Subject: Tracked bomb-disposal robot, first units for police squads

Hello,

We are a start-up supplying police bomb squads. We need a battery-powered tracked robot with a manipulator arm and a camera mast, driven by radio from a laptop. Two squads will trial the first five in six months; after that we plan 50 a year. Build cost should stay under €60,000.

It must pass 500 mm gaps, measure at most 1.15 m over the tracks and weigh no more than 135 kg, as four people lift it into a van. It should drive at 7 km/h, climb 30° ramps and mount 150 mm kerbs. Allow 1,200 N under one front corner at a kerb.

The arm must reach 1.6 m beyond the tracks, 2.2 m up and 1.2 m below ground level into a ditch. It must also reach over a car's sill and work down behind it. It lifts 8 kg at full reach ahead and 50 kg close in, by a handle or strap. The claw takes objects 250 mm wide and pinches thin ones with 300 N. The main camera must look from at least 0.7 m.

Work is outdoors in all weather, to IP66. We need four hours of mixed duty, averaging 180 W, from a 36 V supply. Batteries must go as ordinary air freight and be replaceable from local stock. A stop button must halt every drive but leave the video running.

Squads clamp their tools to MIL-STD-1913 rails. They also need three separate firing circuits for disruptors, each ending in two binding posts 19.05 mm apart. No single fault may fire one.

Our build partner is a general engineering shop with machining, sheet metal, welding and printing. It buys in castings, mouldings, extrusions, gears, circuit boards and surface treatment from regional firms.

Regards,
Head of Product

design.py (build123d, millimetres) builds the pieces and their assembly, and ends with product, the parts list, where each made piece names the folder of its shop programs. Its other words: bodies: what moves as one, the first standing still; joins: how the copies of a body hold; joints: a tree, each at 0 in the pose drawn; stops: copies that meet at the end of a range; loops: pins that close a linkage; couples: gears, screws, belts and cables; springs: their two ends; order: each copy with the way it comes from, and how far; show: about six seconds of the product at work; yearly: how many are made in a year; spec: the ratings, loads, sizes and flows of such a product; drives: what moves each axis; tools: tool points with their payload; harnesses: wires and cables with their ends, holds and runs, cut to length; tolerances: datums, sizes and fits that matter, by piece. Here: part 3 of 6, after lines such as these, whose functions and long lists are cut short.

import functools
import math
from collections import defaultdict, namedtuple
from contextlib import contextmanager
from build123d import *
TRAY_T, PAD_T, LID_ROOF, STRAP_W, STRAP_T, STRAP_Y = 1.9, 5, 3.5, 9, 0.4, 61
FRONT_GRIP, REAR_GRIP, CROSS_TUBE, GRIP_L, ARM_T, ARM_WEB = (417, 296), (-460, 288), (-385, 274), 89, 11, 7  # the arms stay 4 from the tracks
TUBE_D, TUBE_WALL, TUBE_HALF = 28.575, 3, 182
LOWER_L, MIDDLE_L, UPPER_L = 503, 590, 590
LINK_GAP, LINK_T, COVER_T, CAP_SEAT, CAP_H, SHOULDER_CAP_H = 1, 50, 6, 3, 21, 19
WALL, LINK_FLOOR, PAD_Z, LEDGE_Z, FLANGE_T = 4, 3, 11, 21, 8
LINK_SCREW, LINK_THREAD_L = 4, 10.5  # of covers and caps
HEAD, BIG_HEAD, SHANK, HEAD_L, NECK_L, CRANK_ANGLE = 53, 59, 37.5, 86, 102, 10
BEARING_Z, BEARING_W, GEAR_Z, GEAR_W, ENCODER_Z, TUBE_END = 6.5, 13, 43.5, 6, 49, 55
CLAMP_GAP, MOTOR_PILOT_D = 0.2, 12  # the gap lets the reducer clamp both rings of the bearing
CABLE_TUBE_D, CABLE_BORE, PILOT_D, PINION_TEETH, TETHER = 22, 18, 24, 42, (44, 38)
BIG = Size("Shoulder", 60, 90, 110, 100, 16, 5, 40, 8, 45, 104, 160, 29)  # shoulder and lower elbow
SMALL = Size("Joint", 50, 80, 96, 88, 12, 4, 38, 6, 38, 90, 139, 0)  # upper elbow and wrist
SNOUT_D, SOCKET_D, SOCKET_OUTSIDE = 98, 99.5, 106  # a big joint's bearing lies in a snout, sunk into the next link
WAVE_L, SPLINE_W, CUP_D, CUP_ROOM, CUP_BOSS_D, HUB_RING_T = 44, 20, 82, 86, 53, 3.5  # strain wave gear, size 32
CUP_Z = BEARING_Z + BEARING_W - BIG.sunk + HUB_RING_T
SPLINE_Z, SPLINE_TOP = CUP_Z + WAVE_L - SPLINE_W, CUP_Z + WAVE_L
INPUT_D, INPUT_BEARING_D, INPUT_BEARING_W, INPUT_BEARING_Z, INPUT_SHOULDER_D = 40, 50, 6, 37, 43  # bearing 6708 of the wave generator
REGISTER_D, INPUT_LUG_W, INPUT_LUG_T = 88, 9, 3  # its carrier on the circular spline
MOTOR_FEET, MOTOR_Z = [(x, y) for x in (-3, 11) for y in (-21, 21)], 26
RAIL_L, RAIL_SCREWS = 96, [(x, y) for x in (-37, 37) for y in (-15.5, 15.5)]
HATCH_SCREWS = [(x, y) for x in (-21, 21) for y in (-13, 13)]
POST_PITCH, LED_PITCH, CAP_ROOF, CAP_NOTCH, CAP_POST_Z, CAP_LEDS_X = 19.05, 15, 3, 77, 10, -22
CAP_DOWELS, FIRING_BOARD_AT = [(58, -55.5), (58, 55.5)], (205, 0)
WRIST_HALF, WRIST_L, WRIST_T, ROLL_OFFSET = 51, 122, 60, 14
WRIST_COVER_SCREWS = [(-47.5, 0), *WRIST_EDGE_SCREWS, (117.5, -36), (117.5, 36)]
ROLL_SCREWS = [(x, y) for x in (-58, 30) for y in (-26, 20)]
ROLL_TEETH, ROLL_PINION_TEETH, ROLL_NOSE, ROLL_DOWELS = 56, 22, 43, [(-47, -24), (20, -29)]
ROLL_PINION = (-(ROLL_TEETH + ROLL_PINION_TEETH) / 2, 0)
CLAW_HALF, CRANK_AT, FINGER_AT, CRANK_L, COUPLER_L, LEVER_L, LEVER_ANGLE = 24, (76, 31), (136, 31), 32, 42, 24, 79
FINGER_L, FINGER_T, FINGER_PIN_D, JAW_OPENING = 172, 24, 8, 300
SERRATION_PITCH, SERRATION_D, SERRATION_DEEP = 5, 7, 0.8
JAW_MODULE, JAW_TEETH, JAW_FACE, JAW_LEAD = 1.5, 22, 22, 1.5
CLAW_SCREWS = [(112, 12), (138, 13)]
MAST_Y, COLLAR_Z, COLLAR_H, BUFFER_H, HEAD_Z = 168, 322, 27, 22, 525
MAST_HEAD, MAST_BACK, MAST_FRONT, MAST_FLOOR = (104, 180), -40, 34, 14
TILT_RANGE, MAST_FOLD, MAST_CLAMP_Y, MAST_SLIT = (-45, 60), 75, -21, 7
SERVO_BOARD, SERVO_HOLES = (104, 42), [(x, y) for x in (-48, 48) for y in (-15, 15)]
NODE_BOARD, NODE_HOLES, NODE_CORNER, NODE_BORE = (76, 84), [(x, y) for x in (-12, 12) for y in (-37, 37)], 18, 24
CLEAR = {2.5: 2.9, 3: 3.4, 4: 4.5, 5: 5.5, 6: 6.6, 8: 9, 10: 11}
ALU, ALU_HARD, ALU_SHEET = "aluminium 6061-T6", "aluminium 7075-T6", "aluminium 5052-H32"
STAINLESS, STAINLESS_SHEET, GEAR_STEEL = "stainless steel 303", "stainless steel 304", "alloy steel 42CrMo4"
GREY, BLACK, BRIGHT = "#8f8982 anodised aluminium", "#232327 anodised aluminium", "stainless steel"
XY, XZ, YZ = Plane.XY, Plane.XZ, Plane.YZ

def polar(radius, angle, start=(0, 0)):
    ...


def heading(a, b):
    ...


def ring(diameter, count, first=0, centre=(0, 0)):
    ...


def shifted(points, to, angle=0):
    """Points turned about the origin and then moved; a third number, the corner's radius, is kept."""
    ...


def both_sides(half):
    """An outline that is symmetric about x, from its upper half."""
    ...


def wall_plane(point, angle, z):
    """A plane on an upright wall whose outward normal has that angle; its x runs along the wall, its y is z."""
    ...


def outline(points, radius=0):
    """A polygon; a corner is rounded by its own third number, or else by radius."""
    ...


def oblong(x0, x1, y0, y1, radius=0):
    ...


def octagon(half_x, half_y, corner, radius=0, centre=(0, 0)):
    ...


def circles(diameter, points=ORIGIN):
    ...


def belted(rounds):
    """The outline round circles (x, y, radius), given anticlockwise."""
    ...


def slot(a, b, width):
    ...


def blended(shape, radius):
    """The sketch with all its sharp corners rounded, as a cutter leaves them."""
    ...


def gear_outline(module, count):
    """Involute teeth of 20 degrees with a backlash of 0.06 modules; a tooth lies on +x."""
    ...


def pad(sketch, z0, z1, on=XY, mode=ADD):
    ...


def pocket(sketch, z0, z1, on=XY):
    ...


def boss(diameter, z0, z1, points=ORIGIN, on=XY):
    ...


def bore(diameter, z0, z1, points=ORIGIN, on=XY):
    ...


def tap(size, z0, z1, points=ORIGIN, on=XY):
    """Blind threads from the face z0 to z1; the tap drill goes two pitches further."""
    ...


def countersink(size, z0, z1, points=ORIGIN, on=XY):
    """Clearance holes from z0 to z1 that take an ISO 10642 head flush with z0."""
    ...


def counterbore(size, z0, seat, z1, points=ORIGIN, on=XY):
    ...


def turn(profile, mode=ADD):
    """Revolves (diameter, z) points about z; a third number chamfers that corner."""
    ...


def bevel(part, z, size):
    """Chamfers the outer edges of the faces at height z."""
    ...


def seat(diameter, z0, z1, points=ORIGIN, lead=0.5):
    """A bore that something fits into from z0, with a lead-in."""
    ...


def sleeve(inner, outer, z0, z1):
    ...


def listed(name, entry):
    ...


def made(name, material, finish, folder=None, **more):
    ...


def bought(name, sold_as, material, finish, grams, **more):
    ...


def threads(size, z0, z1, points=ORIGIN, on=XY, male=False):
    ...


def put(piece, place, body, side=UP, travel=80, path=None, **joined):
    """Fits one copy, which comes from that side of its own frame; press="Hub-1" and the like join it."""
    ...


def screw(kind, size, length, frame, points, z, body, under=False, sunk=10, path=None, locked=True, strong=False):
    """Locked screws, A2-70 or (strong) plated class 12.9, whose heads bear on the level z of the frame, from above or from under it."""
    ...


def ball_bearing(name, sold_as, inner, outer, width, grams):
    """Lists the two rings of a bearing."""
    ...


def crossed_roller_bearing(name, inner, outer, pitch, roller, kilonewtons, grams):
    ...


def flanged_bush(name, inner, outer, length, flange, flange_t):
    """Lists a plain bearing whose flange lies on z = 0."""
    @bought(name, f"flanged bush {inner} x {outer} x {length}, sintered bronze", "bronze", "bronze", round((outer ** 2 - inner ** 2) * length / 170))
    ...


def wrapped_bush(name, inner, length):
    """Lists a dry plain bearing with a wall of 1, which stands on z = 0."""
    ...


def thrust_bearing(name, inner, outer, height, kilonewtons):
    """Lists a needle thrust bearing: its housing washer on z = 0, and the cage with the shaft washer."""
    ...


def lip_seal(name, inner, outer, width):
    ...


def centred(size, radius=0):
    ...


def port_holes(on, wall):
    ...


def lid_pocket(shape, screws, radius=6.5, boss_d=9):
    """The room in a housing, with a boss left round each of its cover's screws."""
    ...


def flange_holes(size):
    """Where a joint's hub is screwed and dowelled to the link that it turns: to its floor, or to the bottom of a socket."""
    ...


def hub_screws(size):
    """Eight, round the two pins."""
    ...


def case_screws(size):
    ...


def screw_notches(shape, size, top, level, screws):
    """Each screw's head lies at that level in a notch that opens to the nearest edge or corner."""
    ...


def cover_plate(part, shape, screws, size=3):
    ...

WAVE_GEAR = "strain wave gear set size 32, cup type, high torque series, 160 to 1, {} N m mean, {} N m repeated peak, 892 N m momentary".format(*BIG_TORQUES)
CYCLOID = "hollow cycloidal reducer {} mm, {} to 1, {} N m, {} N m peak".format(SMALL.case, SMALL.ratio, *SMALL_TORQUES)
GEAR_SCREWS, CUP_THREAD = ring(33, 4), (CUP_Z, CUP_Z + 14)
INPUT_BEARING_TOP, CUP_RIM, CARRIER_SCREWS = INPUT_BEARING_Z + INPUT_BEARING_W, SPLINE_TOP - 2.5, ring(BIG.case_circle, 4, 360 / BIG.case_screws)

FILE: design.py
CYCLOID_Z, CYCLOID_FLANGE, CYCLOID_OUTPUT = BEARING_Z + BEARING_W, 32, (SMALL.bore + 8, 32.5)


def reducer_input(foot, face=GEAR_Z):
    """The hollow input, with a spigot and threads for the spur gear."""
    with BuildPart() as part:
        turn([*foot, (INPUT_D, face, 0.3), (25.98, face), (25.98, GEAR_Z + 3, 0.3), (23, GEAR_Z + 3)])
        bore(3, GEAR_Z, GEAR_Z - 7, GEAR_SCREWS)
    return part.part


@bought("Shoulder reducer case", WAVE_GEAR, "steel", "blackened steel", 560, threads=threads(3, SPLINE_TOP, SPLINE_TOP - 7, CARRIER_SCREWS))
def make_circular_spline():  # ordered with a register and four threads for the input bearing's carrier
    with BuildPart() as part:
        turn([(CUP_D + 0.1, SPLINE_Z), (BIG.case - 0.02, SPLINE_Z, 0.4), (BIG.case - 0.02, SPLINE_TOP, 0.4), (REGISTER_D, SPLINE_TOP, 0.4),
              (REGISTER_D, CUP_RIM), (CUP_D + 0.1, CUP_RIM)])
        bore(CLEAR[BIG.screw], SPLINE_Z, SPLINE_TOP, case_screws(BIG))
        bore(3, SPLINE_TOP, SPLINE_TOP - 7, CARRIER_SCREWS)
    return part.part


@bought("Shoulder reducer output", WAVE_GEAR, "steel", "steel", 220, threads=threads(BIG.bolt, *CUP_THREAD, hub_screws(BIG)))
def make_flexspline():  # with its tapped clamping ring
    (foot, top), rim = CUP_THREAD, CUP_RIM
    with BuildPart() as part:
        turn([(CABLE_TUBE_D + 0.05, foot, 0.5), (CUP_BOSS_D, foot), (CUP_BOSS_D, foot + 0.5), (CUP_D, foot + 0.5), (CUP_D, rim), (CUP_D - 1, rim),
              (CUP_D - 1, foot + 1), (CUP_BOSS_D, foot + 1), (CUP_BOSS_D, top), (CABLE_TUBE_D + 0.05, top)])
        bore(BIG.bolt, foot, top, hub_screws(BIG))
        bore(5, foot, top, ring(BIG.pin_circle, 2))
    return part.part


@bought("Shoulder reducer input", WAVE_GEAR, "steel", "steel", 270, threads=threads(3, INPUT_BEARING_TOP - CLAMP_GAP, GEAR_Z - 7, GEAR_SCREWS))
def make_wave_generator():  # drawn round
    low, high = SPLINE_Z + 5, SPLINE_TOP - 3
    return reducer_input([(23, high - 3), (56, high - 3), (56, low), (CUP_D - 1.1, low), (CUP_D - 1.1, high), (INPUT_SHOULDER_D, high),
                          (INPUT_SHOULDER_D, INPUT_BEARING_Z), (INPUT_D, INPUT_BEARING_Z)], INPUT_BEARING_TOP - CLAMP_GAP)


# At 484 N m the input bearing takes 110 N from the spur gear's teeth, and 300 N of thrust: toward the cup in lifting, away from it in lowering.
ball_bearing("Input bearing", "sealed ball bearing 6708-2RS, 40 x 50 x 6, clearance C3, 2.5 kN", INPUT_D, INPUT_BEARING_D, INPUT_BEARING_W, 23)


@made("Input bearing carrier", ALU_HARD, "aluminium")
def make_input_bearing_carrier():  # its lugs lie between the heads of the circular spline's screws
    under, lug_top, reach, seat_d = INPUT_BEARING_Z - 1, SPLINE_TOP + INPUT_LUG_T, BIG.case / 2 - 1, INPUT_BEARING_D - 0.01
    lugs = [outline(shifted(both_sides([(0, INPUT_LUG_W / 2), (reach + 8, INPUT_LUG_W / 2)]), (0, 0), heading((0, 0), p))) for p in CARRIER_SCREWS]
    with BuildPart() as part:
        turn([(INPUT_BEARING_D - 3, under), (REGISTER_D - 0.02, under, 0.3), (REGISTER_D - 0.02, SPLINE_TOP), (2 * reach, SPLINE_TOP), (2 * reach, lug_top),
              (REGISTER_D, lug_top), (REGISTER_D, INPUT_BEARING_TOP, 0.3), (seat_d, INPUT_BEARING_TOP, 0.4), (seat_d, INPUT_BEARING_Z),
              (INPUT_BEARING_D - 3, INPUT_BEARING_Z)])
        pocket(circles(BIG.case) - blended(circles(REGISTER_D + 2) + lugs, 3.5), SPLINE_TOP, lug_top)
        bore(CLEAR[3], SPLINE_TOP, lug_top, CARRIER_SCREWS)
    return part.part


@bought("Joint reducer case", CYCLOID, "steel", "blackened steel", 687)
def make_cycloid_case():
    size, room = SMALL, CYCLOID_OUTPUT[0] + 0.1
    with BuildPart() as part:
        turn([(size.outer - 9, CYCLOID_Z), (size.outer - 0.03, CYCLOID_Z), (size.outer - 0.03, LEDGE_Z + CLAMP_GAP), (size.case, LEDGE_Z + CLAMP_GAP),
              (size.case, CYCLOID_FLANGE), (size.outer - 1, CYCLOID_FLANGE), (size.outer - 1, GEAR_Z - 0.5), (40.1, GEAR_Z - 0.5), (40.1, CYCLOID_FLANGE + 1),
              (room, CYCLOID_FLANGE + 1), (room, CYCLOID_Z + 0.5), (size.outer - 9, CYCLOID_Z + 0.5)])
        bore(CLEAR[size.screw], LEDGE_Z, CYCLOID_FLANGE, case_screws(size))
        for ends in zip(ring(size.case_circle - 1, 4), ring(size.case_circle + 1, 4)):
            pocket(slot(*ends, 4), LEDGE_Z, CYCLOID_FLANGE)  # the spigot centres the case, and pins in these slots take the torque
    return part.part


@bought("Joint reducer output", CYCLOID, "steel", "steel", 273, threads=threads(SMALL.bolt, CYCLOID_Z, CYCLOID_OUTPUT[1], hub_screws(SMALL)))
def make_cycloid_output():
    diameter, top = CYCLOID_OUTPUT
    with BuildPart() as part:
        add(sleeve(CABLE_TUBE_D + 0.1, diameter, CYCLOID_Z, top))
        bore(SMALL.bolt, CYCLOID_Z, top, hub_screws(SMALL))
        bore(5, CYCLOID_Z, top, ring(SMALL.pin_circle, 2))
    return part.part


@bought("Joint reducer input", CYCLOID, "steel", "steel", 50, threads=threads(3, GEAR_Z, GEAR_Z - 7, GEAR_SCREWS))
def make_cycloid_input():
    return reducer_input([(23, CYCLOID_FLANGE + 1), (INPUT_D, CYCLOID_FLANGE + 1)])


crossed_roller_bearing("Shoulder bearing", BIG.bore, BIG.outer, 74.2, 4.9, 24.3, 300)
crossed_roller_bearing("Joint bearing", SMALL.bore, SMALL.outer, 64.3, 4.9, 20.9, 270)
lip_seal("Shoulder seal", BIG.bore + 8, BIG.bore + 22, 5)
lip_seal("Joint seal", SMALL.bore + 8, SMALL.bore + 22, 5)
Motor = namedtuple("Motor", "name watts ratio length grams")
SHOULDER_MOTOR, ELBOW_MOTOR, WRIST_MOTOR = Motor("Shoulder", 200, 5, 98, 800), Motor("Elbow", 150, 5, 86, 680), Motor("Wrist", 60, 3, 60, 430)
BRAKE_L = 18


def motor_parts(motor):
    sold_as = (f"brushless right-angle gear motor 38 mm, 36 V {motor.watts} W, 4000 rpm, gearbox {motor.ratio} to 1, "
               f"{0.9 * motor.ratio * motor.watts / (4000 * math.pi / 30):.2f} N m at the shaft, Hall sensors, spring brake")

    @bought(f"{motor.name} motor", sold_as, "steel", "black paint", motor.grams)
    def make_motor():
        with BuildPart() as part:
            pad(outline(both_sides([(16, 16, 2), (-16, 16, 15)])), PAD_Z, GEAR_Z - 1)
            pad(oblong(-8, 16, -26, 26, 4), PAD_Z, PAD_Z + 4)
            boss(MOTOR_PILOT_D - 0.02, PAD_Z, PAD_Z - 3)  # sets the centres of the spur stage
            boss(26, 16, 23, [(0, MOTOR_Z)], YZ)
            boss(38, 23, motor.length, [(0, MOTOR_Z)], YZ)
            boss(8, motor.length - 14, motor.length - 2, [polar(21, 45, (0, MOTOR_Z))], YZ)  # lead outlet
            bore(CLEAR[4], PAD_Z, PAD_Z + 4, MOTOR_FEET)
            bore(12.1, 20, GEAR_Z)
        return part.part

    @bought(f"{motor.name} brake", sold_as, "steel", "zinc steel", 110)
    def make_brake():
        with BuildPart() as part:
            boss(37, motor.length, motor.length + BRAKE_L, [(0, MOTOR_Z)], YZ)
        return part.part

    @bought(f"{motor.name} motor shaft", sold_as, "steel", "steel", 25)
    def make_shaft():  # with its key
        with BuildPart() as part:
            turn([(0, 20), (12, 20), (12, GEAR_Z), (7.97, GEAR_Z), (7.97, GEAR_Z + GEAR_W, 0.4), (0, GEAR_Z + GEAR_W)])
            pad(oblong(0, 4.8, -1, 1), GEAR_Z, GEAR_Z + GEAR_W - 0.5)
        return part.part


for each in (SHOULDER_MOTOR, ELBOW_MOTOR, WRIST_MOTOR):
    motor_parts(each)


def joint_hub(size):
    face, shoulder = -2 * LINK_GAP - size.sunk, BEARING_Z - size.sunk
    top = shoulder + BEARING_W - (0 if size.sunk else CLAMP_GAP)
    with BuildPart() as part:
        turn([(CABLE_BORE, face - 4, 1), (PILOT_D - 0.02, face - 4, 0.5), (PILOT_D - 0.02, face), (size.bore + 8, face, 0.3), (size.bore + 8, shoulder, 0.8),
              (size.bore, shoulder), (size.bore, top, 0.5), (CABLE_TUBE_D, top), (CABLE_TUBE_D, TUBE_END, 0.4), (CABLE_BORE, TUBE_END, 1)])
        bore(CLEAR[size.bolt], face, top, hub_screws(size))
        bore(5, face, top, ring(size.pin_circle, 2))
    return part.part

@made("Hub ring", GEAR_STEEL, "blackened steel")
def make_hub_ring():  # one holds the bearing on its hub and carries the flexspline, one spreads the load of the screws' heads
    with BuildPart() as part:
        turn([(CABLE_TUBE_D + 0.1, 0, 0.5), (BIG.bore + 7, 0), (BIG.bore + 7, 2), (CUP_BOSS_D, 2), (CUP_BOSS_D, HUB_RING_T), (CABLE_TUBE_D + 0.1, HUB_RING_T, 0.5)])
        bore(CLEAR[BIG.bolt], 0, HUB_RING_T, hub_screws(BIG))
        bore(5.2, 0, HUB_RING_T, ring(BIG.pin_circle, 2))
    return part.part


@made("Bearing sleeve", ALU, "aluminium")
def make_bearing_sleeve():  # lies between the outer ring and the circular spline; faced to suit at assembly
    return sleeve(CUP_ROOM, BIG.outer - 0.1, CUP_Z - HUB_RING_T, SPLINE_Z)


@made("Shoulder hub", STAINLESS, BRIGHT)
def make_shoulder_hub():
    return joint_hub(BIG)


@made("Joint hub", STAINLESS, BRIGHT)
def make_joint_hub():
    return joint_hub(SMALL)


def joint_gear(size, face=0):
    with BuildPart() as part:
        pad(gear_outline(1, size.teeth), 0, GEAR_W)
        if face:
            boss(INPUT_SHOULDER_D, 0, face)
        bore(size.teeth - 10, GEAR_W, 3)
        seat(26, face, 3, lead=0.3)
        bore(CLEAR[3], face, 3, GEAR_SCREWS)
    return part.part


@made("Shoulder gear", GEAR_STEEL, "steel")
def make_shoulder_gear():  # its boss clamps the input bearing's inner ring
    return joint_gear(BIG, INPUT_BEARING_TOP - GEAR_Z)


@made("Joint gear", GEAR_STEEL, "steel")
def make_joint_gear():
    return joint_gear(SMALL)


@made("Joint pinion", GEAR_STEEL, "steel")
def make_joint_pinion():
    with BuildPart() as part:
        pad(gear_outline(1, PINION_TEETH), 0, GEAR_W)
        seat(8, 0, GEAR_W, lead=0.3)
        pocket(oblong(0, 5, -1, 1), 0, GEAR_W)  # keyway DIN 6885
    return part.part


ENCODER = "hollow-shaft absolute magnetic encoder, bore 22, 18 bit SSI, with tether arm"


@bought("Encoder", ENCODER, "aluminium", "blue paint", 22)
def make_encoder():
    with BuildPart() as part:
        boss(42, 0, 5.5)
        pad(belted([(0, 0, 14), (*TETHER, 4)]), 2, 2.8)
        bore(28.1, 0, 5.5)
        bore(CLEAR[3], 2, 2.8, [TETHER])
    return part.part


@bought("Encoder ring", ENCODER, "steel", "steel", 10)
def make_encoder_ring():
    return sleeve(CABLE_TUBE_D + 0.04, 28, 0, 5.5)


# ================================================================ links
# A drive lies in a link at a place, turned toward the shank; its pinion and its motor each have an angle in that frame.
Drive = namedtuple("Drive", "size motor at turn pinion_angle motor_angle")
SHOULDER_DRIVE = Drive(BIG, SHOULDER_MOTOR, (0, 0), 0, -15, 3)
LOWER_DRIVE = Drive(BIG, SHOULDER_MOTOR, (LOWER_L, 0), 180, 0, 0)
MIDDLE_DRIVE = Drive(SMALL, ELBOW_MOTOR, (MIDDLE_L, 0), 180 - CRANK_ANGLE, 4, 2 * CRANK_ANGLE)
UPPER_DRIVE = Drive(SMALL, WRIST_MOTOR, (UPPER_L, 0), 180, 0, 0)


def pinion_at(drive):
    return polar((drive.size.teeth + PINION_TEETH) / 2, drive.pinion_angle)


def head_end(half, radius=0):
    """The faceted end of a link, round the axis from +y to -y."""
    flat = half * math.tan(math.pi / 8)
    return both_sides([(-flat, half, radius), (-half, flat, radius)])


def head(at=(0, 0), angle=0, half=HEAD):
    return shifted([(NECK_L, SHANK, 7), (HEAD_L, half), *head_end(half), (HEAD_L, -half), (NECK_L, -SHANK, 7)], at, angle)


def head_room(at=(0, 0), angle=0, half=HEAD):
    inner = half - WALL
    return shifted([(92, SHANK - WALL), (62, inner), *head_end(inner, inner - 1), (62, -inner), (92, WALL - SHANK)], at, angle)


def cap_screws(half):
    return [p[:2] for p in head_end(half - 4.1)] + [(78, half - 6), (78, 6 - half)]


def along_edges(places):
    return [(x, side * (SHANK - 4.5)) for x in places for side in (-1, 1)]


Link = namedtuple("Link", "shape room screws heads drives boards rails dowels socket", defaults=[[], False])
KINK, CRANKED_ROOM = (233, -45), 27  # where the middle link's two straight lengths meet; half the room in the outer one
LOWER = Link(
    shape=[(243, SHANK, 7), (170, BIG_HEAD), *head_end(BIG_HEAD), (122, -BIG_HEAD), (160, -SHANK, 7), *head((LOWER_L, 0), 180, BIG_HEAD)],
    room=[(242, SHANK - WALL), (169, BIG_HEAD - WALL), *head_end(BIG_HEAD - WALL, BIG_HEAD - WALL - 1), (121, WALL - BIG_HEAD), (159, WALL - SHANK),
          *head_room((LOWER_L, 0), 180, BIG_HEAD)],
    screws=along_edges((290, 380)) + [(208, 4.5 - SHANK), (215, 41)], heads=[(BIG_HEAD, (0, 0), 0), (BIG_HEAD, (LOWER_L, 0), 180)],
    drives=[SHOULDER_DRIVE, LOWER_DRIVE], boards=[((142, 28), -3), ((249, 0), 0)], rails=[(200, 0), (340, 0)], dowels=CAP_DOWELS)
MIDDLE = Link(
    shape=[(259, -9, 7), *shifted([(NECK_L, 36, 7), (HEAD_L, HEAD), *head_end(HEAD), (HEAD_L, -HEAD), (96, -44, 7)], (0, 0), -CRANK_ANGLE), (207, -81),
           (476, -33.6, 7), *shifted([*head_end(HEAD), (HEAD_L, -HEAD)], (MIDDLE_L, 0), 180 - CRANK_ANGLE), (477, 29.5, 7)],
    room=[(259, -13.1), *shifted([(95, 32), *head_room()[1:-1], (80, -40)], (0, 0), -CRANK_ANGLE), (207, -77), (476, -29.5),
          *shifted([*head_room()[2:-1], (92, -33)], (MIDDLE_L, 0), 180 - CRANK_ANGLE), (479, 25.8)],
    screws=shifted([(x, y) for x in (108, 190) for y in (-26.5, 26.5)] + [(8, -26.5), (50, 26.5)], KINK, CRANK_ANGLE)
    + shifted([(165, 31.5), (165, -39.5)], (0, 0), -CRANK_ANGLE),
    heads=[(HEAD, (0, 0), -CRANK_ANGLE), (HEAD, (MIDDLE_L, 0), 180 - CRANK_ANGLE)],
    drives=[MIDDLE_DRIVE], boards=[(polar(100, CRANK_ANGLE, KINK), CRANK_ANGLE)], rails=[(162, -33)], socket=True)
UPPER = Link(
    shape=head() + head((UPPER_L, 0), 180), room=head_room() + head_room((UPPER_L, 0), 180),
    screws=along_edges((130, 295, 460)), heads=[(HEAD, (0, 0), 0), (HEAD, (UPPER_L, 0), 180)],
    drives=[UPPER_DRIVE], boards=[((350, 0), 0), (FIRING_BOARD_AT, 0)], rails=[(210, 0), (380, 0)])
LOWER_HATCHES = [wall_plane((42, BIG_HEAD), 90, 30), wall_plane((LOWER_L - 42, BIG_HEAD), 90, 30)]
UPPER_HATCHES = [wall_plane((x, -HEAD), -90, 30) for x in (36, UPPER_L - 36)]
UPPER_SEAM, SEAM_DEEP = wall_plane((UPPER_L / 2, -SHANK), -90, 28), 0.4
UPPER_RAILS = [wall_plane((x, SHANK), 90, 27) for x in (205, 385)]
ELBOW_PORT = wall_plane(polar(HEAD, 45 - CRANK_ANGLE, (MIDDLE_L, 0)), 45 - CRANK_ANGLE, 36)


def all_cap_screws(link):
    return [p for half, at, angle in link.heads for p in shifted(cap_screws(half), at, angle)]


def zone(x0, x1, at=(0, 0), angle=0):
    """A strip right across a link."""
    return outline(shifted([(x0, -90), (x1, -90), (x1, 90), (x0, 90)], at, angle))


def link_room(link):
    room = outline(link.room, 8)
    return lid_pocket(room, link.screws + link.dowels + [p for p in all_cap_screws(link) if room.face().is_inside((*p, 0))])


def reachable(shape, radius=6.4):
    """What a cutter of that radius clears of a sketch."""
    with BuildSketch() as sketch:
        for face in shape.faces():
            add(Face(face.outer_wire().offset_2d(-radius).offset_2d(radius)))
    return sketch.sketch


def link_shell(part, link):
    """The milled trough: a ledge for each reducer, a pad for each motor, two ribs for each board, a thin floor between."""
    pad(outline(link.shape), 0, LINK_T)
    bevel(part, 0, 2)
    room = link_room(link)
    if link.socket:
        pocket(room, LINK_T, BIG.sunk + FLANGE_T)
        room -= circles(SOCKET_OUTSIDE)
        pocket(reachable(room), BIG.sunk + FLANGE_T, LEDGE_Z)
    else:
        pocket(room, LINK_T, LEDGE_Z)
    for d in link.drives:
        room -= zone(-70, d.size.outer / 2 + 9, d.at, d.turn + d.pinion_angle)
    pocket(reachable(room), LEDGE_Z, PAD_Z)
    for d in link.drives:
        room -= zone(-60, 18, shifted([pinion_at(d)], d.at, d.turn)[0], d.turn + d.motor_angle)
    for at, angle in link.boards:
        room -= [zone(-52, -44, at, angle), zone(44, 52, at, angle)]
    room = Sketch([f for f in room.faces() if f.area > 1500])
    pocket(reachable(room), PAD_Z, FLANGE_T)
    pocket(reachable(room - zone(-70, 44)), FLANGE_T, LINK_FLOOR)
    for d in link.drives:
        size, ledge = d.size, SPLINE_Z if d.size.sunk else LEDGE_Z
        if size.sunk:
            boss(SNOUT_D, 0, -size.sunk, [d.at])
            bore(size.case + 1, LINK_T, LEDGE_Z, [d.at])
            bore(size.case, LEDGE_Z, ledge, [d.at])
        else:
            bore(4, ledge, ledge - 10, shifted(ring(size.case_circle, 4), d.at, d.turn + d.pinion_angle))
        seat(size.outer, ledge, BEARING_Z - size.sunk, [d.at])
        seat(size.bore + 22, -size.sunk, BEARING_Z - size.sunk, [d.at])
        tap(size.screw, ledge, ledge - size.screw - 6.5, shifted(case_screws(size), d.at, d.turn + d.pinion_angle))
        bore(MOTOR_PILOT_D, PAD_Z, PAD_Z - 4, shifted([pinion_at(d)], d.at, d.turn))
        tap(4, PAD_Z, PAD_Z - 7.1, shifted(shifted(MOTOR_FEET, pinion_at(d), d.motor_angle), d.at, d.turn))
        pocket(slot(*shifted(shifted([(30, 0), (d.motor.length + 12, 0)], pinion_at(d), d.motor_angle), d.at, d.turn), 27), PAD_Z, 6)
        tap(3, LEDGE_Z, LEDGE_Z - 6, shifted([TETHER], d.at, d.turn))
    for at, angle in link.boards:
        tap(3, PAD_Z, PAD_Z - 6, shifted(SERVO_HOLES, at, angle))
    tap(LINK_SCREW, LINK_T, LINK_T - LINK_THREAD_L, link.screws + all_cap_screws(link))


def hatch_holes(planes):
    for on in planes:
        bore(14, 0, -WALL - 1, on=on)  # greasing and inspection
        tap(3, 0, -WALL - 2, HATCH_SCREWS, on)


@made("Lower link", ALU, GREY)
def make_lower_link():
    with BuildPart() as part:
        link_shell(part, LOWER)
        bevel(part, -BIG.sunk, 1)
        hatch_holes(LOWER_HATCHES)
        bore(3, LINK_T, LINK_T - 8, LOWER.dowels)
        pocket(zone(LOWER.shape[1][0] - 0.9, LOWER.shape[1][0] + 0.9), 0, SEAM_DEEP)  # seam where the foot ends
    return part.part


@made("Middle link", ALU, GREY)
def make_middle_link():
    with BuildPart() as part:
        link_shell(part, MIDDLE)
        flange_holes(BIG)
        port_holes(ELBOW_PORT, WALL + 2)
    return part.part


@made("Upper link", ALU, GREY)
def make_upper_link():
    with BuildPart() as part:
        link_shell(part, UPPER)
        flange_holes(SMALL)
        hatch_holes(UPPER_HATCHES)
        pocket(slot((-170, 0), (170, 0), 1.8), 0, -SEAM_DEEP, UPPER_SEAM)  # seam along the back
        for on in UPPER_RAILS:
            bore(4, 0, -WALL - 1, RAIL_SCREWS, on)
    return part.part


def cap_room(half):
    inner = half - 7
    return [(72, inner - 10, 7), (60, inner, 7), *head_end(inner, inner - 1), (60, -inner, 7), (72, 10 - inner, 7)]


def link_cover(link):
    with BuildPart() as part:
        cover_plate(part, outline(link.shape), link.screws, LINK_SCREW)
        for half, at, angle in link.heads:
            pocket(zone(-70, HEAD_L + 0.1, at, angle), COVER_T, CAP_SEAT)
            pocket(outline(shifted(cap_room(half), at, angle)), 0, COVER_T)
        bore(CLEAR[LINK_SCREW], 0, COVER_T, all_cap_screws(link))
        if link.dowels:
            bore(CLEAR[3], 0, COVER_T, link.dowels)
        bore(4, 0, COVER_T, [p for at in link.rails for p in shifted(RAIL_SCREWS, at, link.heads[0][2])])
    return part.part


@made("Lower cover", ALU, GREY)
def make_lower_cover():
    return link_cover(LOWER)


@made("Middle cover", ALU, GREY)
def make_middle_cover():
    return link_cover(MIDDLE)


@made("Upper cover", ALU, GREY)
def make_upper_cover():
    return link_cover(UPPER)


def cap_shell(part, half, height):
    shape = outline([(HEAD_L, half), *head_end(half), (HEAD_L, -half)])
    pad(shape, 0, height)
    bevel(part, height, 5)
    pocket(outline(cap_room(half)), 0, height - CAP_ROOF)
    screw_notches(shape, LINK_SCREW, height, 13, cap_screws(half))


def joint_cap(part, half=HEAD):
    cap_shell(part, half, CAP_H)
    pocket(oblong(CAP_NOTCH, 110, -22, 22, 7), 0, CAP_H)
    for side in (-1, 1):
        pocket(slot((-half - 5, side * 8), (82, side * 8), 4), CAP_H, CAP_H - 1)
        pocket(slot((-30, side * 31), (-16, side * 17), 4), CAP_H, CAP_H - 1)


@made("Joint cap", ALU, BLACK)
def make_joint_cap():
    with BuildPart() as part:
        joint_cap(part)
    return part.part


@made("Elbow cap", ALU, BLACK)
def make_elbow_cap():
    with BuildPart() as part:
        joint_cap(part, BIG_HEAD)
    return part.part


# A firing line ends in two posts, on a plane whose z points out of the cap, and has three lights, on a plane under the cap's roof.
POSTS, LIGHTS = [(-POST_PITCH / 2, 0), (POST_PITCH / 2, 0)], [(k * LED_PITCH, 0) for k in (-1, 0, 1)]
CAP_POSTS, CAP_LIGHTS = wall_plane((CAP_NOTCH, 0), 0, CAP_POST_Z), Plane((CAP_LEDS_X, 0, CAP_H - CAP_ROOF))


def firing_holes(posts, lights):
    bore(8, 0, -5, POSTS, posts)
    bore(5.1, 0, CAP_ROOF, LIGHTS, lights)


@made("Firing cap", ALU, BLACK)
def make_firing_cap():
    with BuildPart() as part:
        joint_cap(part)
        firing_holes(CAP_POSTS, CAP_LIGHTS)
    return part.part


BINDING_POST = "sealed binding post in a threaded insulator M8, 60 V 10 A"


@bought("Post insulator", BINDING_POST, "PA6", "black plastic", 1, threads=threads(8, 0, -5, male=True))
def make_post_insulator():
    with BuildPart() as part:
        turn([(3, -5), (8, -5), (8, 0), (10, 0), (10, 4, 0.5), (3, 4)])
    return part.part


@bought("Binding post", BINDING_POST, "brass", "nickel", 8)
def make_binding_post():
    with BuildPart() as part:
        turn([(0, -7), (3, -7), (3, 4), (8, 4), (8, 7), (5, 7), (5, 9), (8, 9), (8, 24, 1), (0, 24)])
    return part.part


@bought("Firing indicator", "potted indicator strip with three 5 mm LEDs and leads", "PC", "#2c3a31 plastic", 3)
def make_firing_indicator():  # power, key turned, line selected
    with BuildPart() as part:
        boss(5, 0, CAP_ROOF + 2.5, LIGHTS)
        fillet(part.edges().group_by(Axis.Z)[-1], 2)
        pad(slot(LIGHTS[0], LIGHTS[-1], 8), 0, -2.5)
    return part.part


@made("Shoulder cap", ALU, BLACK)
def make_shoulder_cap():
    with BuildPart() as part:
        cap_shell(part, BIG_HEAD, SHOULDER_CAP_H)
        turn([(0, SHOULDER_CAP_H), (24.95, SHOULDER_CAP_H), (24.95, SHOULDER_CAP_H + 11, 1), (0, SHOULDER_CAP_H + 11)])  # trunnion
        bore(3, 0, 7, CAP_DOWELS)  # dowels set the trunnion on the bearing's axis
    return part.part


@made("Grey hatch", ALU, GREY, folder="hatch")
@made("Hatch", ALU, BLACK)
def make_hatch():
    with BuildPart() as part:
        pad(octagon(28, 18, 5, 2), 0, TRAY_T)
        bore(CLEAR[3], 0, TRAY_T, HATCH_SCREWS)
    return part.part


# MIL-STD-1913: 21.2 wide, slots 5.23 wide at a pitch of 10.01
RAIL_HALF = [(20, 0), (20, 4), (7.8, 4), (7.8, 6.8), (10.6, 9.6), (10.6, 10.2), (7.8, 13)]
RAIL_SECTION = RAIL_HALF + [(-y, z) for y, z in reversed(RAIL_HALF)]


@made("Accessory rail", "aluminium 6063-T6", BLACK)
def make_accessory_rail():
    with BuildPart() as part:
        pad(outline(RAIL_SECTION), -RAIL_L / 2, RAIL_L / 2, YZ)
        for side in (-1, 1):
            pocket(oblong(-30, 30, side * 11, side * 40, 8), 0, 4)
        for k in range(-4, 5):
            pocket(oblong(10.01 * k - 2.615, 10.01 * k + 2.615, -12, 12), 13, 10)
        bore(CLEAR[4], 0, 4, RAIL_SCREWS)
    return part.part


def put_rail(frame, body, length=10):
    put("Accessory rail", frame, body, travel=30)
    screw("button", 4, length, frame, RAIL_SCREWS, 4, body)


# ================================================================ wrist
WRIST_OUTLINE = both_sides([(WRIST_L, WRIST_HALF), (-18, WRIST_HALF), (-WRIST_HALF, 18)])
WRIST_END = wall_plane((WRIST_L, ROLL_OFFSET), 0, (WRIST_T + COVER_T) / 2)  # its z is the roll axis
WRIST_PORTS = [wall_plane((-34.5, 34.5), 135, z) for z in (20, 46)]
WRIST_RAIL, WRIST_SIDE_RAIL_AT = wall_plane((66, WRIST_HALF), 90, 32), (72, 0)
JAW_MOTOR_SCREWS, ROLL_MOTOR_SCREWS, JAW_PILOT_D, ROLL_PILOT_D = ring(18, 4, 45), ring(28, 4, 45), 11, 20
WRIST_CAMERA = wall_plane((102, -WRIST_HALF), -90, 16)  # on the back, where it looks past the claw's body at every roll
TERMINAL_CAP_SCREWS, TERMINAL_ROOM = [(8, -35), (8, 35), (-22, -27), (-22, 27)], (-18, 14, -21, 21)
TERMINAL_POSTS, TERMINAL_LIGHTS = wall_plane((-23, 0), 180, 6.5), Plane((6, 0, 11), x_dir=(0, 1, 0))


@made("Wrist housing", ALU, GREY)
def make_wrist_housing():
    room = outline(both_sides([(WRIST_L - 8, WRIST_HALF - WALL), (-16.3, WRIST_HALF - WALL), (WALL - WRIST_HALF, 16.3)]), 6.5)
    with BuildPart() as part:
        pad(outline(WRIST_OUTLINE), 0, WRIST_T)
        bevel(part, 0, 2)
        room = lid_pocket(room, WRIST_COVER_SCREWS[:-2], boss_d=7)
        pocket(room, WRIST_T, FLANGE_T)
        pocket(reachable(room - zone(-70, 62)), FLANGE_T, LINK_FLOOR)
        flange_holes(SMALL)
        tap(3, WRIST_T, WRIST_T - 8, WRIST_COVER_SCREWS)
        bore(3, 0, FLANGE_T, NODE_HOLES + [(WRIST_L + CLAW_RING_Z + RING_TAB[1], ROLL_OFFSET + RING_TAB[0])])
        bore(51, 0, -8, on=WRIST_END)
        bore(ROLL_PILOT_D, 0, -8, [ROLL_PINION], WRIST_END)
        countersink(3, 0, -8, shifted(ROLL_MOTOR_SCREWS, ROLL_PINION), WRIST_END)
        bore(4, 0, -14, ROLL_SCREWS, WRIST_END)
        bore(3, 0, -6, ROLL_DOWELS, WRIST_END)
        bore(6.5, 0, -WALL, on=WRIST_CAMERA)
        bore(3, 0, -WALL, WRIST_CAMERA_SCREWS, WRIST_CAMERA)
        bore(4, 0, -WALL - 1, RAIL_SCREWS, WRIST_RAIL)
        for on in WRIST_PORTS:
            port_holes(on, WALL + 1)
    return part.part


@made("Wrist cover", ALU, GREY)
def make_wrist_cover():
    with BuildPart() as part:
        cover_plate(part, outline(WRIST_OUTLINE), WRIST_COVER_SCREWS)
        pocket(oblong(*TERMINAL_ROOM, 7), 0, COVER_T)
        bore(3, 0, COVER_T, TERMINAL_CAP_SCREWS)
        bore(4, 0, COVER_T, shifted(RAIL_SCREWS, WRIST_SIDE_RAIL_AT))
    return part.part


@made("Terminal cap", ALU, BLACK)
def make_terminal_cap():
    with BuildPart() as part:
        pad(outline(both_sides([(22, 26), (10, 43), (-14, 43), (-36, 21)])), 0, 14)
        bevel(part, 14, 2)
        pocket(oblong(-50, -23, -18.5, 18.5, 3.5), 0, 14)
        pocket(oblong(*TERMINAL_ROOM, 3.5), 0, 14 - CAP_ROOF)
        bore(9, CAP_ROOF, CAP_ROOF - 1, LIGHTS, TERMINAL_LIGHTS)
        counterbore(3, 14, 10, 0, TERMINAL_CAP_SCREWS)
        firing_holes(TERMINAL_POSTS, TERMINAL_LIGHTS)
    return part.part


wrapped_bush("Roll pinion bush", 10, 10)
ball_bearing("Roll bearing", "sealed thin section bearing 40 x 52 x 7, radial, clearance C3, 3.4 kN", 40, 52, 7, 33)
ROLL_BEARINGS, ROLL_BLOCK, ROLL_SEAT, ROLL_SCREW_TIP = (13, ROLL_NOSE - 7), 20, 51.99, 16.5


@made("Roll housing", ALU, GREY)
def make_roll_housing():
    half = (WRIST_T + COVER_T) / 2
    with BuildPart() as part:
        pad(octagon(WRIST_HALF, half, 3, centre=(-ROLL_OFFSET, 0)), 0, ROLL_BLOCK)
        pad(blended(circles(63) + oblong(-63, 0, -16, 14), 3.5), ROLL_BLOCK, 36)
        boss(63, 36, ROLL_NOSE)
        pocket(blended(circles(60) + circles(27, [ROLL_PINION]), 3), 0, 12.5)
        bore(48, 0, ROLL_NOSE)
        bore(ROLL_SEAT, 12.5, ROLL_BEARINGS[0] + 7)
        seat(ROLL_SEAT, ROLL_NOSE, ROLL_BEARINGS[1])
        bore(12, 12.5, 23.5, [ROLL_PINION])  # outer bearing of the pinion
        bore(3, 0, ROLL_BLOCK, ROLL_DOWELS)
        counterbore(4, ROLL_BLOCK, 12, 0, ROLL_SCREWS)
    return part.part


@bought("Claw camera", "sealed miniature cube camera 14 mm, 24 V 1 W, 0.5 lux", "aluminium", "black paint", 7)
def make_claw_camera():
    with BuildPart() as part:
        pad(centred((14, 14), 1), 0, -13)
        seat(8, 0, -1)
    return part.part


WRIST_CAMERA_SCREWS = [(0, -9), (0, 9)]


@bought("Wrist camera", "side-looking miniature camera with a sealed flange, 24 V 1 W, 0.5 lux, IP67", "aluminium", "black paint", 14)
def make_wrist_camera():
    with BuildPart() as part:
        pad(centred((20, 26), 3), 0, 2)
        pad(centred((20, 11), 1), 2, 20)
        boss(6.4, 0, -WALL)  # lead outlet
        bore(8, 10, 9, [(0, 14)], YZ)  # lens
        bore(CLEAR[3], 0, 2, WRIST_CAMERA_SCREWS)
    return part.part


ROLL_DRIVE = "brushless planetary gear motor 37 mm, 36 V 60 W, 5000 rpm, gearbox 111 to 1, 9 N m at the shaft, Hall sensors, backstop clutch"
JAW_DRIVE = "brushless planetary gear motor 32 mm, 36 V 60 W, 8000 rpm, gearbox 120 to 1, 6 N m at a sealed shaft with two flats, Hall sensors"
ROLL_MOTOR_L, JAW_MOTOR_L, JAW_MOTOR_FACE, JAW_FLOOR, JAW_TANG = 70, 80, 38, 43, 5
SCREW_START, TANG_L = JAW_FLOOR + 4.3, 6  # beyond the rear thrust bearing, with 0.3 of end play


def round_motor(diameter, length, pilot, shaft, screws):
    with BuildPart() as part:
        turn([(shaft + 0.1, 2), (pilot - 0.03, 2), (pilot - 0.03, 0), (diameter, 0, (diameter - pilot - 12) / 2), (diameter, -length, 1), (0, -length), (0, -8),
              (shaft + 0.1, -8)])
        bore(3, 0, -6, screws)
    return part.part


@bought("Roll motor", ROLL_DRIVE, "steel", "black paint", 430, threads=threads(3, 0, -6, ROLL_MOTOR_SCREWS))
def make_roll_motor():
    return round_motor(37, ROLL_MOTOR_L, ROLL_PILOT_D, 10, ROLL_MOTOR_SCREWS)


@bought("Roll motor shaft", ROLL_DRIVE, "steel", "steel", 24)
def make_roll_motor_shaft():  # with its key 3 x 3 x 16
    with BuildPart() as part:
        turn([(0, -8), (9.97, -8), (9.97, 30, 0.5), (0, 30)])
        pad(oblong(0, 6.3, -1.5, 1.5), 2.8, 18.8)
    return part.part


ROLL_PINION_HUB = 6.5


@made("Roll pinion", GEAR_STEEL, "steel")
def make_roll_pinion():
    with BuildPart() as part:
        pad(gear_outline(1, ROLL_PINION_TEETH), 0, 10)
        boss(18, 0, -ROLL_PINION_HUB)
        seat(10, -ROLL_PINION_HUB, 10, lead=0.3)
        pocket(oblong(0, 6.4, -1.5, 1.5), -ROLL_PINION_HUB, 10)  # keyway DIN 6885
    return part.part


INDEX_R, INDEX_ANGLE = 22.25, 225


@listed("Index magnet", {"bought": "MAGNET 2x2"})
def make_index_magnet():
    with BuildPart() as part:
        boss(2, 0, 2)
    return part.part


@bought("Index sensor", "potted Hall sensor with leads, 5 V, open drain", "PA6", "black plastic", 1)
def make_index_sensor():  # gives the claw's roll its zero
    with BuildPart() as part:
        pad(oblong(INDEX_R - 1.5, INDEX_R + 12, -3.5, 3.5, 1), 0, -4)
        pocket(oblong(0, INDEX_R + 4, -4, 4), 0, -1)
    return part.part


@made("Roll gear", GEAR_STEEL, "steel")
def make_roll_gear():
    with BuildPart() as part:
        pad(gear_outline(1, ROLL_TEETH), 1, 11)
        boss(49, -8, 1)
        boss(43.5, 11, ROLL_BEARINGS[0])
        seat(40, ROLL_BEARINGS[0], -8)
        bore(4, -25, 25, [(0, -4)], YZ)
        bore(2.1, -8, -6, [polar(INDEX_R, INDEX_ANGLE)])
    return part.part


@made("Roll spacer", ALU, "aluminium")
def make_roll_spacer():  # between the inner rings
    return sleeve(40.1, 44, ROLL_BEARINGS[0] + 7, ROLL_BEARINGS[1])


ROLL_FLANGE_D, ROLL_FLANGE_Z, CLAW_SEAT, CLAW_GASKET_T = 62, (ROLL_NOSE + 0.5, ROLL_NOSE + 3), ROLL_NOSE + 4, 1.5
CLAW_FLAT, CLAW_FEET, CLAW_WAY = 18, both_sides([(CLAW_SEAT + 5.5, 7.5)]), (0, -15.4)


@made("Roll shaft", STAINLESS, BRIGHT)
def make_roll_shaft():  # carries the jaw motor inside; its flange roofs the bearing and shuts the back of the claw
    end, (back, face) = CLAW_SEAT + 10, ROLL_FLANGE_Z
    with BuildPart() as part:
        turn([(36, -8, 0.5), (39.99, -8, 0.5), (39.99, ROLL_NOSE), (44, ROLL_NOSE), (44, back), (ROLL_FLANGE_D, back, 0.3), (ROLL_FLANGE_D, face), (44, face),
              (44, end, 0.5), (27, end), (27, JAW_FLOOR), (JAW_PILOT_D, JAW_FLOOR), (JAW_PILOT_D, JAW_MOTOR_FACE), (36, JAW_MOTOR_FACE)])
        for side in (-1, 1):
            pocket(oblong(-20, 20, side * CLAW_FLAT, side * 25), face, end)
        bore(4.1, -25, 25, [(0, -4)], YZ)  # the gear's set screws pass through the wall as pins
        countersink(3, JAW_FLOOR, JAW_MOTOR_FACE, JAW_MOTOR_SCREWS)
        bore(5, -25, 25, [(x, z) for z, x in CLAW_FEET], XZ)
        bore(2.8, JAW_MOTOR_FACE, end, [CLAW_WAY])  # the camera's wires are potted in here
    return part.part


@made("Claw gasket", "foam", "black foam")
def make_claw_gasket():  # closed-cell EPDM, squeezed by a third between the flange and the claw
    with BuildPart() as part:
        pad(circles(ROLL_FLANGE_D) & centred((ROLL_FLANGE_D + 2, 2 * CLAW_HALF - 4)), 0, CLAW_GASKET_T)
        pocket(circles(44.2) & centred((46, 2 * CLAW_FLAT + 0.2)), 0, CLAW_GASKET_T)
    return part.part


@bought("Jaw motor", JAW_DRIVE, "steel", "black paint", 340, threads=threads(3, 0, -6, JAW_MOTOR_SCREWS))
def make_jaw_motor():
    return round_motor(32, JAW_MOTOR_L, JAW_PILOT_D, 8, JAW_MOTOR_SCREWS)


@bought("Jaw motor shaft", JAW_DRIVE, "steel", "steel", 9)
def make_jaw_motor_shaft():
    tang = SCREW_START - JAW_MOTOR_FACE
    with BuildPart() as part:
        boss(7.98, -8, tang + TANG_L)
        for side in (-1, 1):
            pocket(oblong(-5, 5, side * JAW_TANG / 2, side * 5), tang - 1.3, tang + TANG_L)
    return part.part


CLAW_RING = "miniature capsule slip ring with a flanged rotor, 12 ways, 2 A, for Ethernet, with anti-rotation tab"
CLAW_RING_Z, RING_BODY, RING_TAB = JAW_MOTOR_FACE - JAW_MOTOR_L, (-13, -35), (16, -25)  # it stands on the jaw motor's tail


@bought("Claw slip ring", CLAW_RING, "aluminium", "black plastic", 16)
def make_claw_slip_ring():
    floor, (x, z) = FLANGE_T - (WRIST_T + COVER_T) / 2, RING_TAB
    with BuildPart() as part:
        add(sleeve(6.1, 15.5, *RING_BODY))
        pad(oblong(-0.5, 0.5, floor, -7) + oblong(0, x + 4, floor, floor + 1), z - 4, z + 4)
        bore(CLEAR[3], -floor, -floor - 1, [RING_TAB], XZ)
    return part.part


@bought("Claw slip ring rotor", CLAW_RING, "aluminium", "aluminium", 5)
def make_claw_slip_ring_rotor():
    with BuildPart() as part:
        turn([(0, 0), (14, 0), (14, -1.5), (6, -1.5), (6, RING_BODY[1]), (0, RING_BODY[1])])
    return part.part


# ================================================================ claw: x along the roll axis, y toward a finger
def claw_pins(finger_angle):
    """The pins at the two ends of a coupler."""
    low = polar(LEVER_L, finger_angle + LEVER_ANGLE, FINGER_AT)
    span = math.dist(CRANK_AT, low)
    spread = math.degrees(math.acos((CRANK_L ** 2 + span ** 2 - COUPLER_L ** 2) / (2 * CRANK_L * span)))
    return polar(CRANK_L, heading(CRANK_AT, low) + spread, CRANK_AT), low


def crank_angle(finger_angle):
    return heading(CRANK_AT, claw_pins(finger_angle)[0])


FINGER_SHUT, FINGER_OPEN = (math.degrees(math.asin((y - FINGER_AT[1]) / FINGER_L)) for y in (0.2, JAW_OPENING / 2))
JAW_RADIUS, RACK_PITCH, RACK_GAPS = JAW_MODULE * JAW_TEETH / 2, math.pi * JAW_MODULE, range(-2, 4)
NUT_X = (RACK_GAPS[0] * RACK_PITCH, RACK_GAPS[-1] * RACK_PITCH)  # the nut can go 3 further when the fingertips meet
BLOCK_X, THRUST_X, THRUST_H = (96.2, 107), 97.5, 5.75  # fully open, the nut stops on the block
thrust_bearing("Closing bearing", 6, 19, THRUST_H, 15.5)
thrust_bearing("Opening bearing", 8, 21, 4, 19.4)
RACK_LINE, CRANK_SEAL = CRANK_AT[1] - JAW_RADIUS, (14, 18, 3)
lip_seal("Crank seal", *CRANK_SEAL)


@made("Claw half", ALU_HARD, BLACK)
def make_claw_half():
    shape = both_sides([(CLAW_SEAT, 31), (62, 53, 8), (86, 53, 14), (106, 24, 8), (118, 24, 7), (128, 43, 9), (147, 43, 10)])
    pinions, pivots = both_sides([CRANK_AT]), both_sides([FINGER_AT])
    with BuildPart() as part:
        pad(outline(shape), 0, CLAW_HALF)
        bevel(part, CLAW_HALF, 2)
        pad(outline(both_sides([(136, 6), (100, 6, 3), (92, 3, 2)])), CLAW_HALF, CLAW_HALF + 4)  # rib over the camera's wires
        bevel(part, CLAW_HALF + 4, 1.5)
        pocket(oblong(30, CLAW_SEAT + 14, -22.1, 22.1, 3.5), 0, CLAW_FLAT)  # takes the flats of the roll shaft
        pocket(oblong(50, BLOCK_X[1], -16.5, 16.5, 3.5) + circles(38, pinions), 0, JAW_FACE / 2 + 0.1)
        for side in (-1, 1):
            pocket(outline([(119, side * 17.5, 4), (160, side * 17.5), (160, side * 60), (110, side * 60), (110, side * 26.5, 4)]), 0, FINGER_T / 2 + 0.2)
        pocket(slot((58, 0), (126, 0), 7), 0, CLAW_FLAT)  # way for the camera's wires
        pocket(oblong(124, 155, -7.05, 7.05, 3.5), 0, 7)
        seat(14, JAW_FACE / 2 + 0.1, CLAW_HALF, pinions)
        seat(CRANK_SEAL[1], CLAW_HALF, CLAW_HALF - CRANK_SEAL[2], pinions, 0.3)
        seat(10, CLAW_HALF, 0, pivots)
        bore(CLEAR[5], CLAW_HALF, 0, CLAW_FEET)
        counterbore(4, CLAW_HALF, 17, 0, CLAW_SCREWS)
        tap(4, 0, 10, [(x, -y) for x, y in CLAW_SCREWS])
    return part.part


@made("Jaw screw", GEAR_STEEL, "nickel", threads=threads(10, SCREW_START + 11, THRUST_X, male=True))
def make_jaw_screw():  # runs between two needle thrust bearings; its slot takes torque only
    collar, end = SCREW_START + 8.7, BLOCK_X[1]
    with BuildPart() as part:
        turn([(0, SCREW_START), (18, SCREW_START, 0.5), (18, collar), (8, collar), (8, SCREW_START + 11), (10, SCREW_START + 11),
              (10, THRUST_X, 0.5), (5.96, THRUST_X), (5.96, end, 0.2), (2, end), (0, end - 1.7)])
        pocket(centred((20, JAW_TANG + 0.12)), SCREW_START, SCREW_START + TANG_L + 0.8)
    return part.part


@made("Rack nut", "phosphor bronze", "bronze", threads=threads(10, *NUT_X, on=YZ))
def make_rack_nut():
    tip, root, slope = RACK_LINE + JAW_MODULE, RACK_LINE - 1.25 * JAW_MODULE, math.tan(math.radians(20))
    gap = lambda y: RACK_PITCH / 4 + 0.03 * JAW_MODULE + (y - RACK_LINE) * slope
    with BuildPart() as part:
        pad(oblong(*NUT_X, -tip, tip), -JAW_FACE / 2, JAW_FACE / 2)
        for x in (k * RACK_PITCH for k in RACK_GAPS):
            for side in (-1, 1):
                pocket(outline([(x - gap(tip), side * tip), (x - gap(root), side * root), (x + gap(root), side * root), (x + gap(tip), side * tip)]),
                       -JAW_FACE, JAW_FACE)
        bore(10, *NUT_X, on=YZ)
    return part.part


@made("Thrust block", "phosphor bronze", "bronze")
def make_thrust_block():  # its z is the roll axis
    start, end = BLOCK_X
    with BuildPart() as part:
        pad(outline([(16.4, start), (16.4, end - 3), (13.4, end), (-13.4, end), (-16.4, end - 3), (-16.4, start)]), -JAW_FACE / 2, JAW_FACE / 2, XZ)
        bore(19.2, start, THRUST_X + THRUST_H)
        bore(6, start, end)
    return part.part


CRANK_Z, CRANK_T, SQUARE, COUPLER_T = CLAW_HALF + 0.4, 6, 10, 4.76
COUPLER_Z = CRANK_Z - 0.2 - COUPLER_T


@made("Jaw pinion", GEAR_STEEL, "nickel")
def make_jaw_pinion():  # cut on the crank shaft
    end = CRANK_Z + CRANK_T - 0.2
    with BuildPart() as part:
        pad(gear_outline(JAW_MODULE, JAW_TEETH), -JAW_FACE / 2, JAW_FACE / 2)
        boss(13.95, -end, end)
        for side in (-1, 1):
            pocket(circles(20) - centred((SQUARE - 0.03, SQUARE - 0.03)), side * CRANK_Z, side * end)
            tap(5, side * end, side * (end - 10))
    return part.part


@made("Crank", STAINLESS, BRIGHT)
def make_crank():
    with BuildPart() as part:
        pad(belted([(0, 0, 12), (CRANK_L, 0, 6)]), 0, CRANK_T)
        pocket(centred((SQUARE, SQUARE)), 0, CRANK_T)
        bore(6, 0, CRANK_T, [(CRANK_L, 0)])
    return part.part


@made("Coupler", STAINLESS_SHEET, BRIGHT)
def make_coupler():
    with BuildPart() as part:
        pad(belted([(0, 0, 6), (COUPLER_L, 0, 7)]), 0, COUPLER_T)
        bore(6, 0, COUPLER_T)
        bore(FINGER_PIN_D, 0, COUPLER_T, [(COUPLER_L, 0)])
    return part.part


@made("Crank pin", GEAR_STEEL, "nickel")
def make_crank_pin():
    end, collar = CRANK_Z + CRANK_T, COUPLER_Z - 0.2
    with BuildPart() as part:
        turn([(0, -end), (5.96, -end, 0.3), (5.96, -collar), (9, -collar), (9, collar), (5.96, collar), (5.96, end, 0.3), (2, end), (0, end - 1.7)])
    return part.part

@made("Finger pin", GEAR_STEEL, "nickel")
def make_finger_pin():
    with BuildPart() as part:
        turn([(0, -CRANK_Z - 2), (10.5, -CRANK_Z - 2, 0.5), (10.5, -CRANK_Z), (FINGER_PIN_D - 0.04, -CRANK_Z), (FINGER_PIN_D - 0.04, CRANK_Z, 0.3), (0, CRANK_Z)])
        tap(5, CRANK_Z, CRANK_Z - 7.5)
    return part.part


@made("Finger pivot", STAINLESS, BRIGHT)
def make_finger_pivot():
    with BuildPart() as part:
        turn([(0, -CLAW_HALF), (9.96, -CLAW_HALF, 0.5), (9.96, CLAW_HALF, 0.5), (0, CLAW_HALF)])
        for side in (-1, 1):
            tap(5, side * CLAW_HALF, side * (CLAW_HALF - 10))
    return part.part


def serrations(shape, spans):
    """Flutes across a finger's inner edge, where that lies within those spans of x."""
    edge, tip = shape.face().outer_wire(), shape.vertices().group_by(Axis.Y)[0].sort_by(Axis.X)[-1]
    first, centres = edge.param_at_point(tip.center()), []
    for k in range(int(edge.length / SERRATION_PITCH / 2)):
        u = (first - (k + 0.65) * SERRATION_PITCH / edge.length) % 1
        if any(x0 < (edge @ u).X < x1 for x0, x1 in spans):
            centres.append(polar(SERRATION_D / 2 - SERRATION_DEEP, heading((0, 0), tuple(edge % u)) - 90, tuple(edge @ u)))
    return circles(SERRATION_D, centres)


FINGER_BACK, FINGER_GROOVE = 32, 23


@made("Finger", ALU_HARD, BLACK)
def make_finger():
    """Drawn shut, about its pivot: the gripping face lies on the claw's middle line."""
    grip, tip = 0.2 - FINGER_AT[1], FINGER_L * math.cos(math.radians(FINGER_SHUT))
    lever, toe, knuckle = polar(LEVER_L, FINGER_SHUT + LEVER_ANGLE), (156, grip + 10), (78, 24)
    shape = outline([(-11, -11, 10), (20, -11, 7), (42, 1, 40), (84, 1, 40), (110, -14, 7), (113, -24, 1), (124, -25, 2), (130, -21, 4), (152, grip), (tip, grip),
                     (tip, grip + 6, 2), (*toe, 10), (*knuckle, 12), (2, FINGER_BACK, 7), (-11, 4, 10)])
    with BuildPart() as part:
        pad(shape, -FINGER_T / 2, FINGER_T / 2)
        pocket(serrations(shape, [(22, 106), (134, tip)]), -FINGER_T, FINGER_T)
        for side in (-1, 1):
            pocket(slot((103, 2), (126, -11), 7), side * FINGER_T / 2, side * (FINGER_T / 2 - 3))
        for at, size, angle in (((27, 10), (13, 16), 15), ((46, 12), (14, 14), 3), ((65, 12), (14, 13), -3), ((85, 9), (13, 10), -24)):
            pocket(Pos(*at) * Rot(0, 0, angle) * centred(size, 3.5), -FINGER_T, FINGER_T)
        pocket(slot((20, 0), (66, 0), 8), -FINGER_GROOVE, -FINGER_BACK, XZ)
        bore(2, 0, -4, [(-30 - 10 * k, 0) for k in range(5)], wall_plane(knuckle, heading(knuckle, toe) + 90, 0))  # clip-on tools index in these
        bore(10, -FINGER_T, FINGER_T)
        bore(FINGER_PIN_D, -FINGER_T, FINGER_T, [lever])
    return part.part


# ================================================================ mast
COLLAR_SCREWS, BUFFERS = ring(34, 4), ring(66, 4, 45)
MAST_TUBE_Z = COLLAR_Z + 2 * COLLAR_H + BUFFER_H
MAST_GLAND = wall_plane((-22, 0), 180, MAST_TUBE_Z + 42)


@made("Mast foot", ALU, BLACK)
def make_mast_foot():
    top = COLLAR_Z - CROSS_TUBE[1]
    with BuildPart() as part:
        pad(outline([(-23, top), (-23, -30), (-19, -34), (19, -34), (23, -30), (23, top)]), -23, 23)
        for z in (-23, 23):
            bevel(part, z, 2)
        pocket(circles(TUBE_D + 0.05) + oblong(-MAST_SLIT / 2, MAST_SLIT / 2, -40, 0), -23, 23)  # slit clamp
        bore(16, 0, 23, on=YZ)
        bore(CLEAR[8], 0, -23, [(MAST_CLAMP_Y, 0)], YZ)
        bore(8, 0, 23, [(MAST_CLAMP_Y, 0)], YZ)
        tap(5, -top, 12 - top, COLLAR_SCREWS, XZ)
    return part.part


@bought("Clamping lever", "adjustable flat clamping lever M8 x 40, lever 63 mm, stainless stud", "zinc alloy", "black paint", 75, threads=threads(8, 0, -40, male=True))
def make_clamping_lever():
    with BuildPart() as part:
        turn([(0, -40), (8, -40, 0.6), (8, 0), (13.5, 0), (13.5, 6), (17, 6), (17, 22, 1.5), (0, 22)])
        pad(belted([(0, 0, 7), (58, 0, 5)]), 14, 21)
    return part.part


@bought("Indexing plunger", "short spring indexing plunger M16 x 1.5 with pull knob, pin 8, stainless", "stainless steel", BRIGHT, 55, threads=threads(16, 0, -8, male=True))
def make_indexing_plunger():
    with BuildPart() as part:
        pad(outline(ring(21.9, 6)), 0, 6)
        turn([(0, -16), (7.97, -16, 0.8), (7.97, -8), (16, -8), (16, 6), (13, 6), (13, 12), (24, 15), (24, 21, 2), (0, 21)])
    return part.part


@made("Mast collar", ALU, BLACK)
def make_mast_collar():
    """The buffers stand on z = 0."""
    with BuildPart() as part:
        turn([(20, 0), (88, 0, 1.5), (88, -COLLAR_H, 1.5), (20, -COLLAR_H)])
        counterbore(5, 0, 10 - COLLAR_H, -COLLAR_H, COLLAR_SCREWS)
        counterbore(6, -COLLAR_H, -10, 0, BUFFERS)
    return part.part


@bought("Mast buffer", "metal cushion buffer 21 x 22, M6 female both ends", "stainless steel", BRIGHT, 35,
        threads=threads(6, 0, 8) + threads(6, BUFFER_H, BUFFER_H - 8))
def make_mast_buffer():
    with BuildPart() as part:
        boss(21, 0, BUFFER_H)
        for z in range(3, BUFFER_H - 2, 3):
            pocket(circles(22) - circles(19.5), z, z + 1)
        bore(6, 0, 8)
        bore(6, BUFFER_H, BUFFER_H - 8)
    return part.part


SPIGOT_TOP = HEAD_Z + MAST_FLOOR + 15
MAST_TUBE_SCREWS = [wall_plane((0, -d / 2), -90, z) for d, z in ((51, MAST_TUBE_Z + 19), (63, HEAD_Z - 13))]
flanged_bush("Pan bush", 25, 28, 15, 36, 1.5)
lip_seal("Tilt seal", 6, 12, 4)


@bought("Pan seal", "V-ring seal for a 38 shaft, 46 x 4, NBR", "rubber NBR", "black rubber", 2)
def make_pan_seal():  # drawn free: the head bends its lip down by 0.5
    with BuildPart() as part:
        turn([(37, 0), (46, 0), (46, 1.8), (42, 1.8), (46, 4), (44, 4), (37, 1.8)])
    return part.part
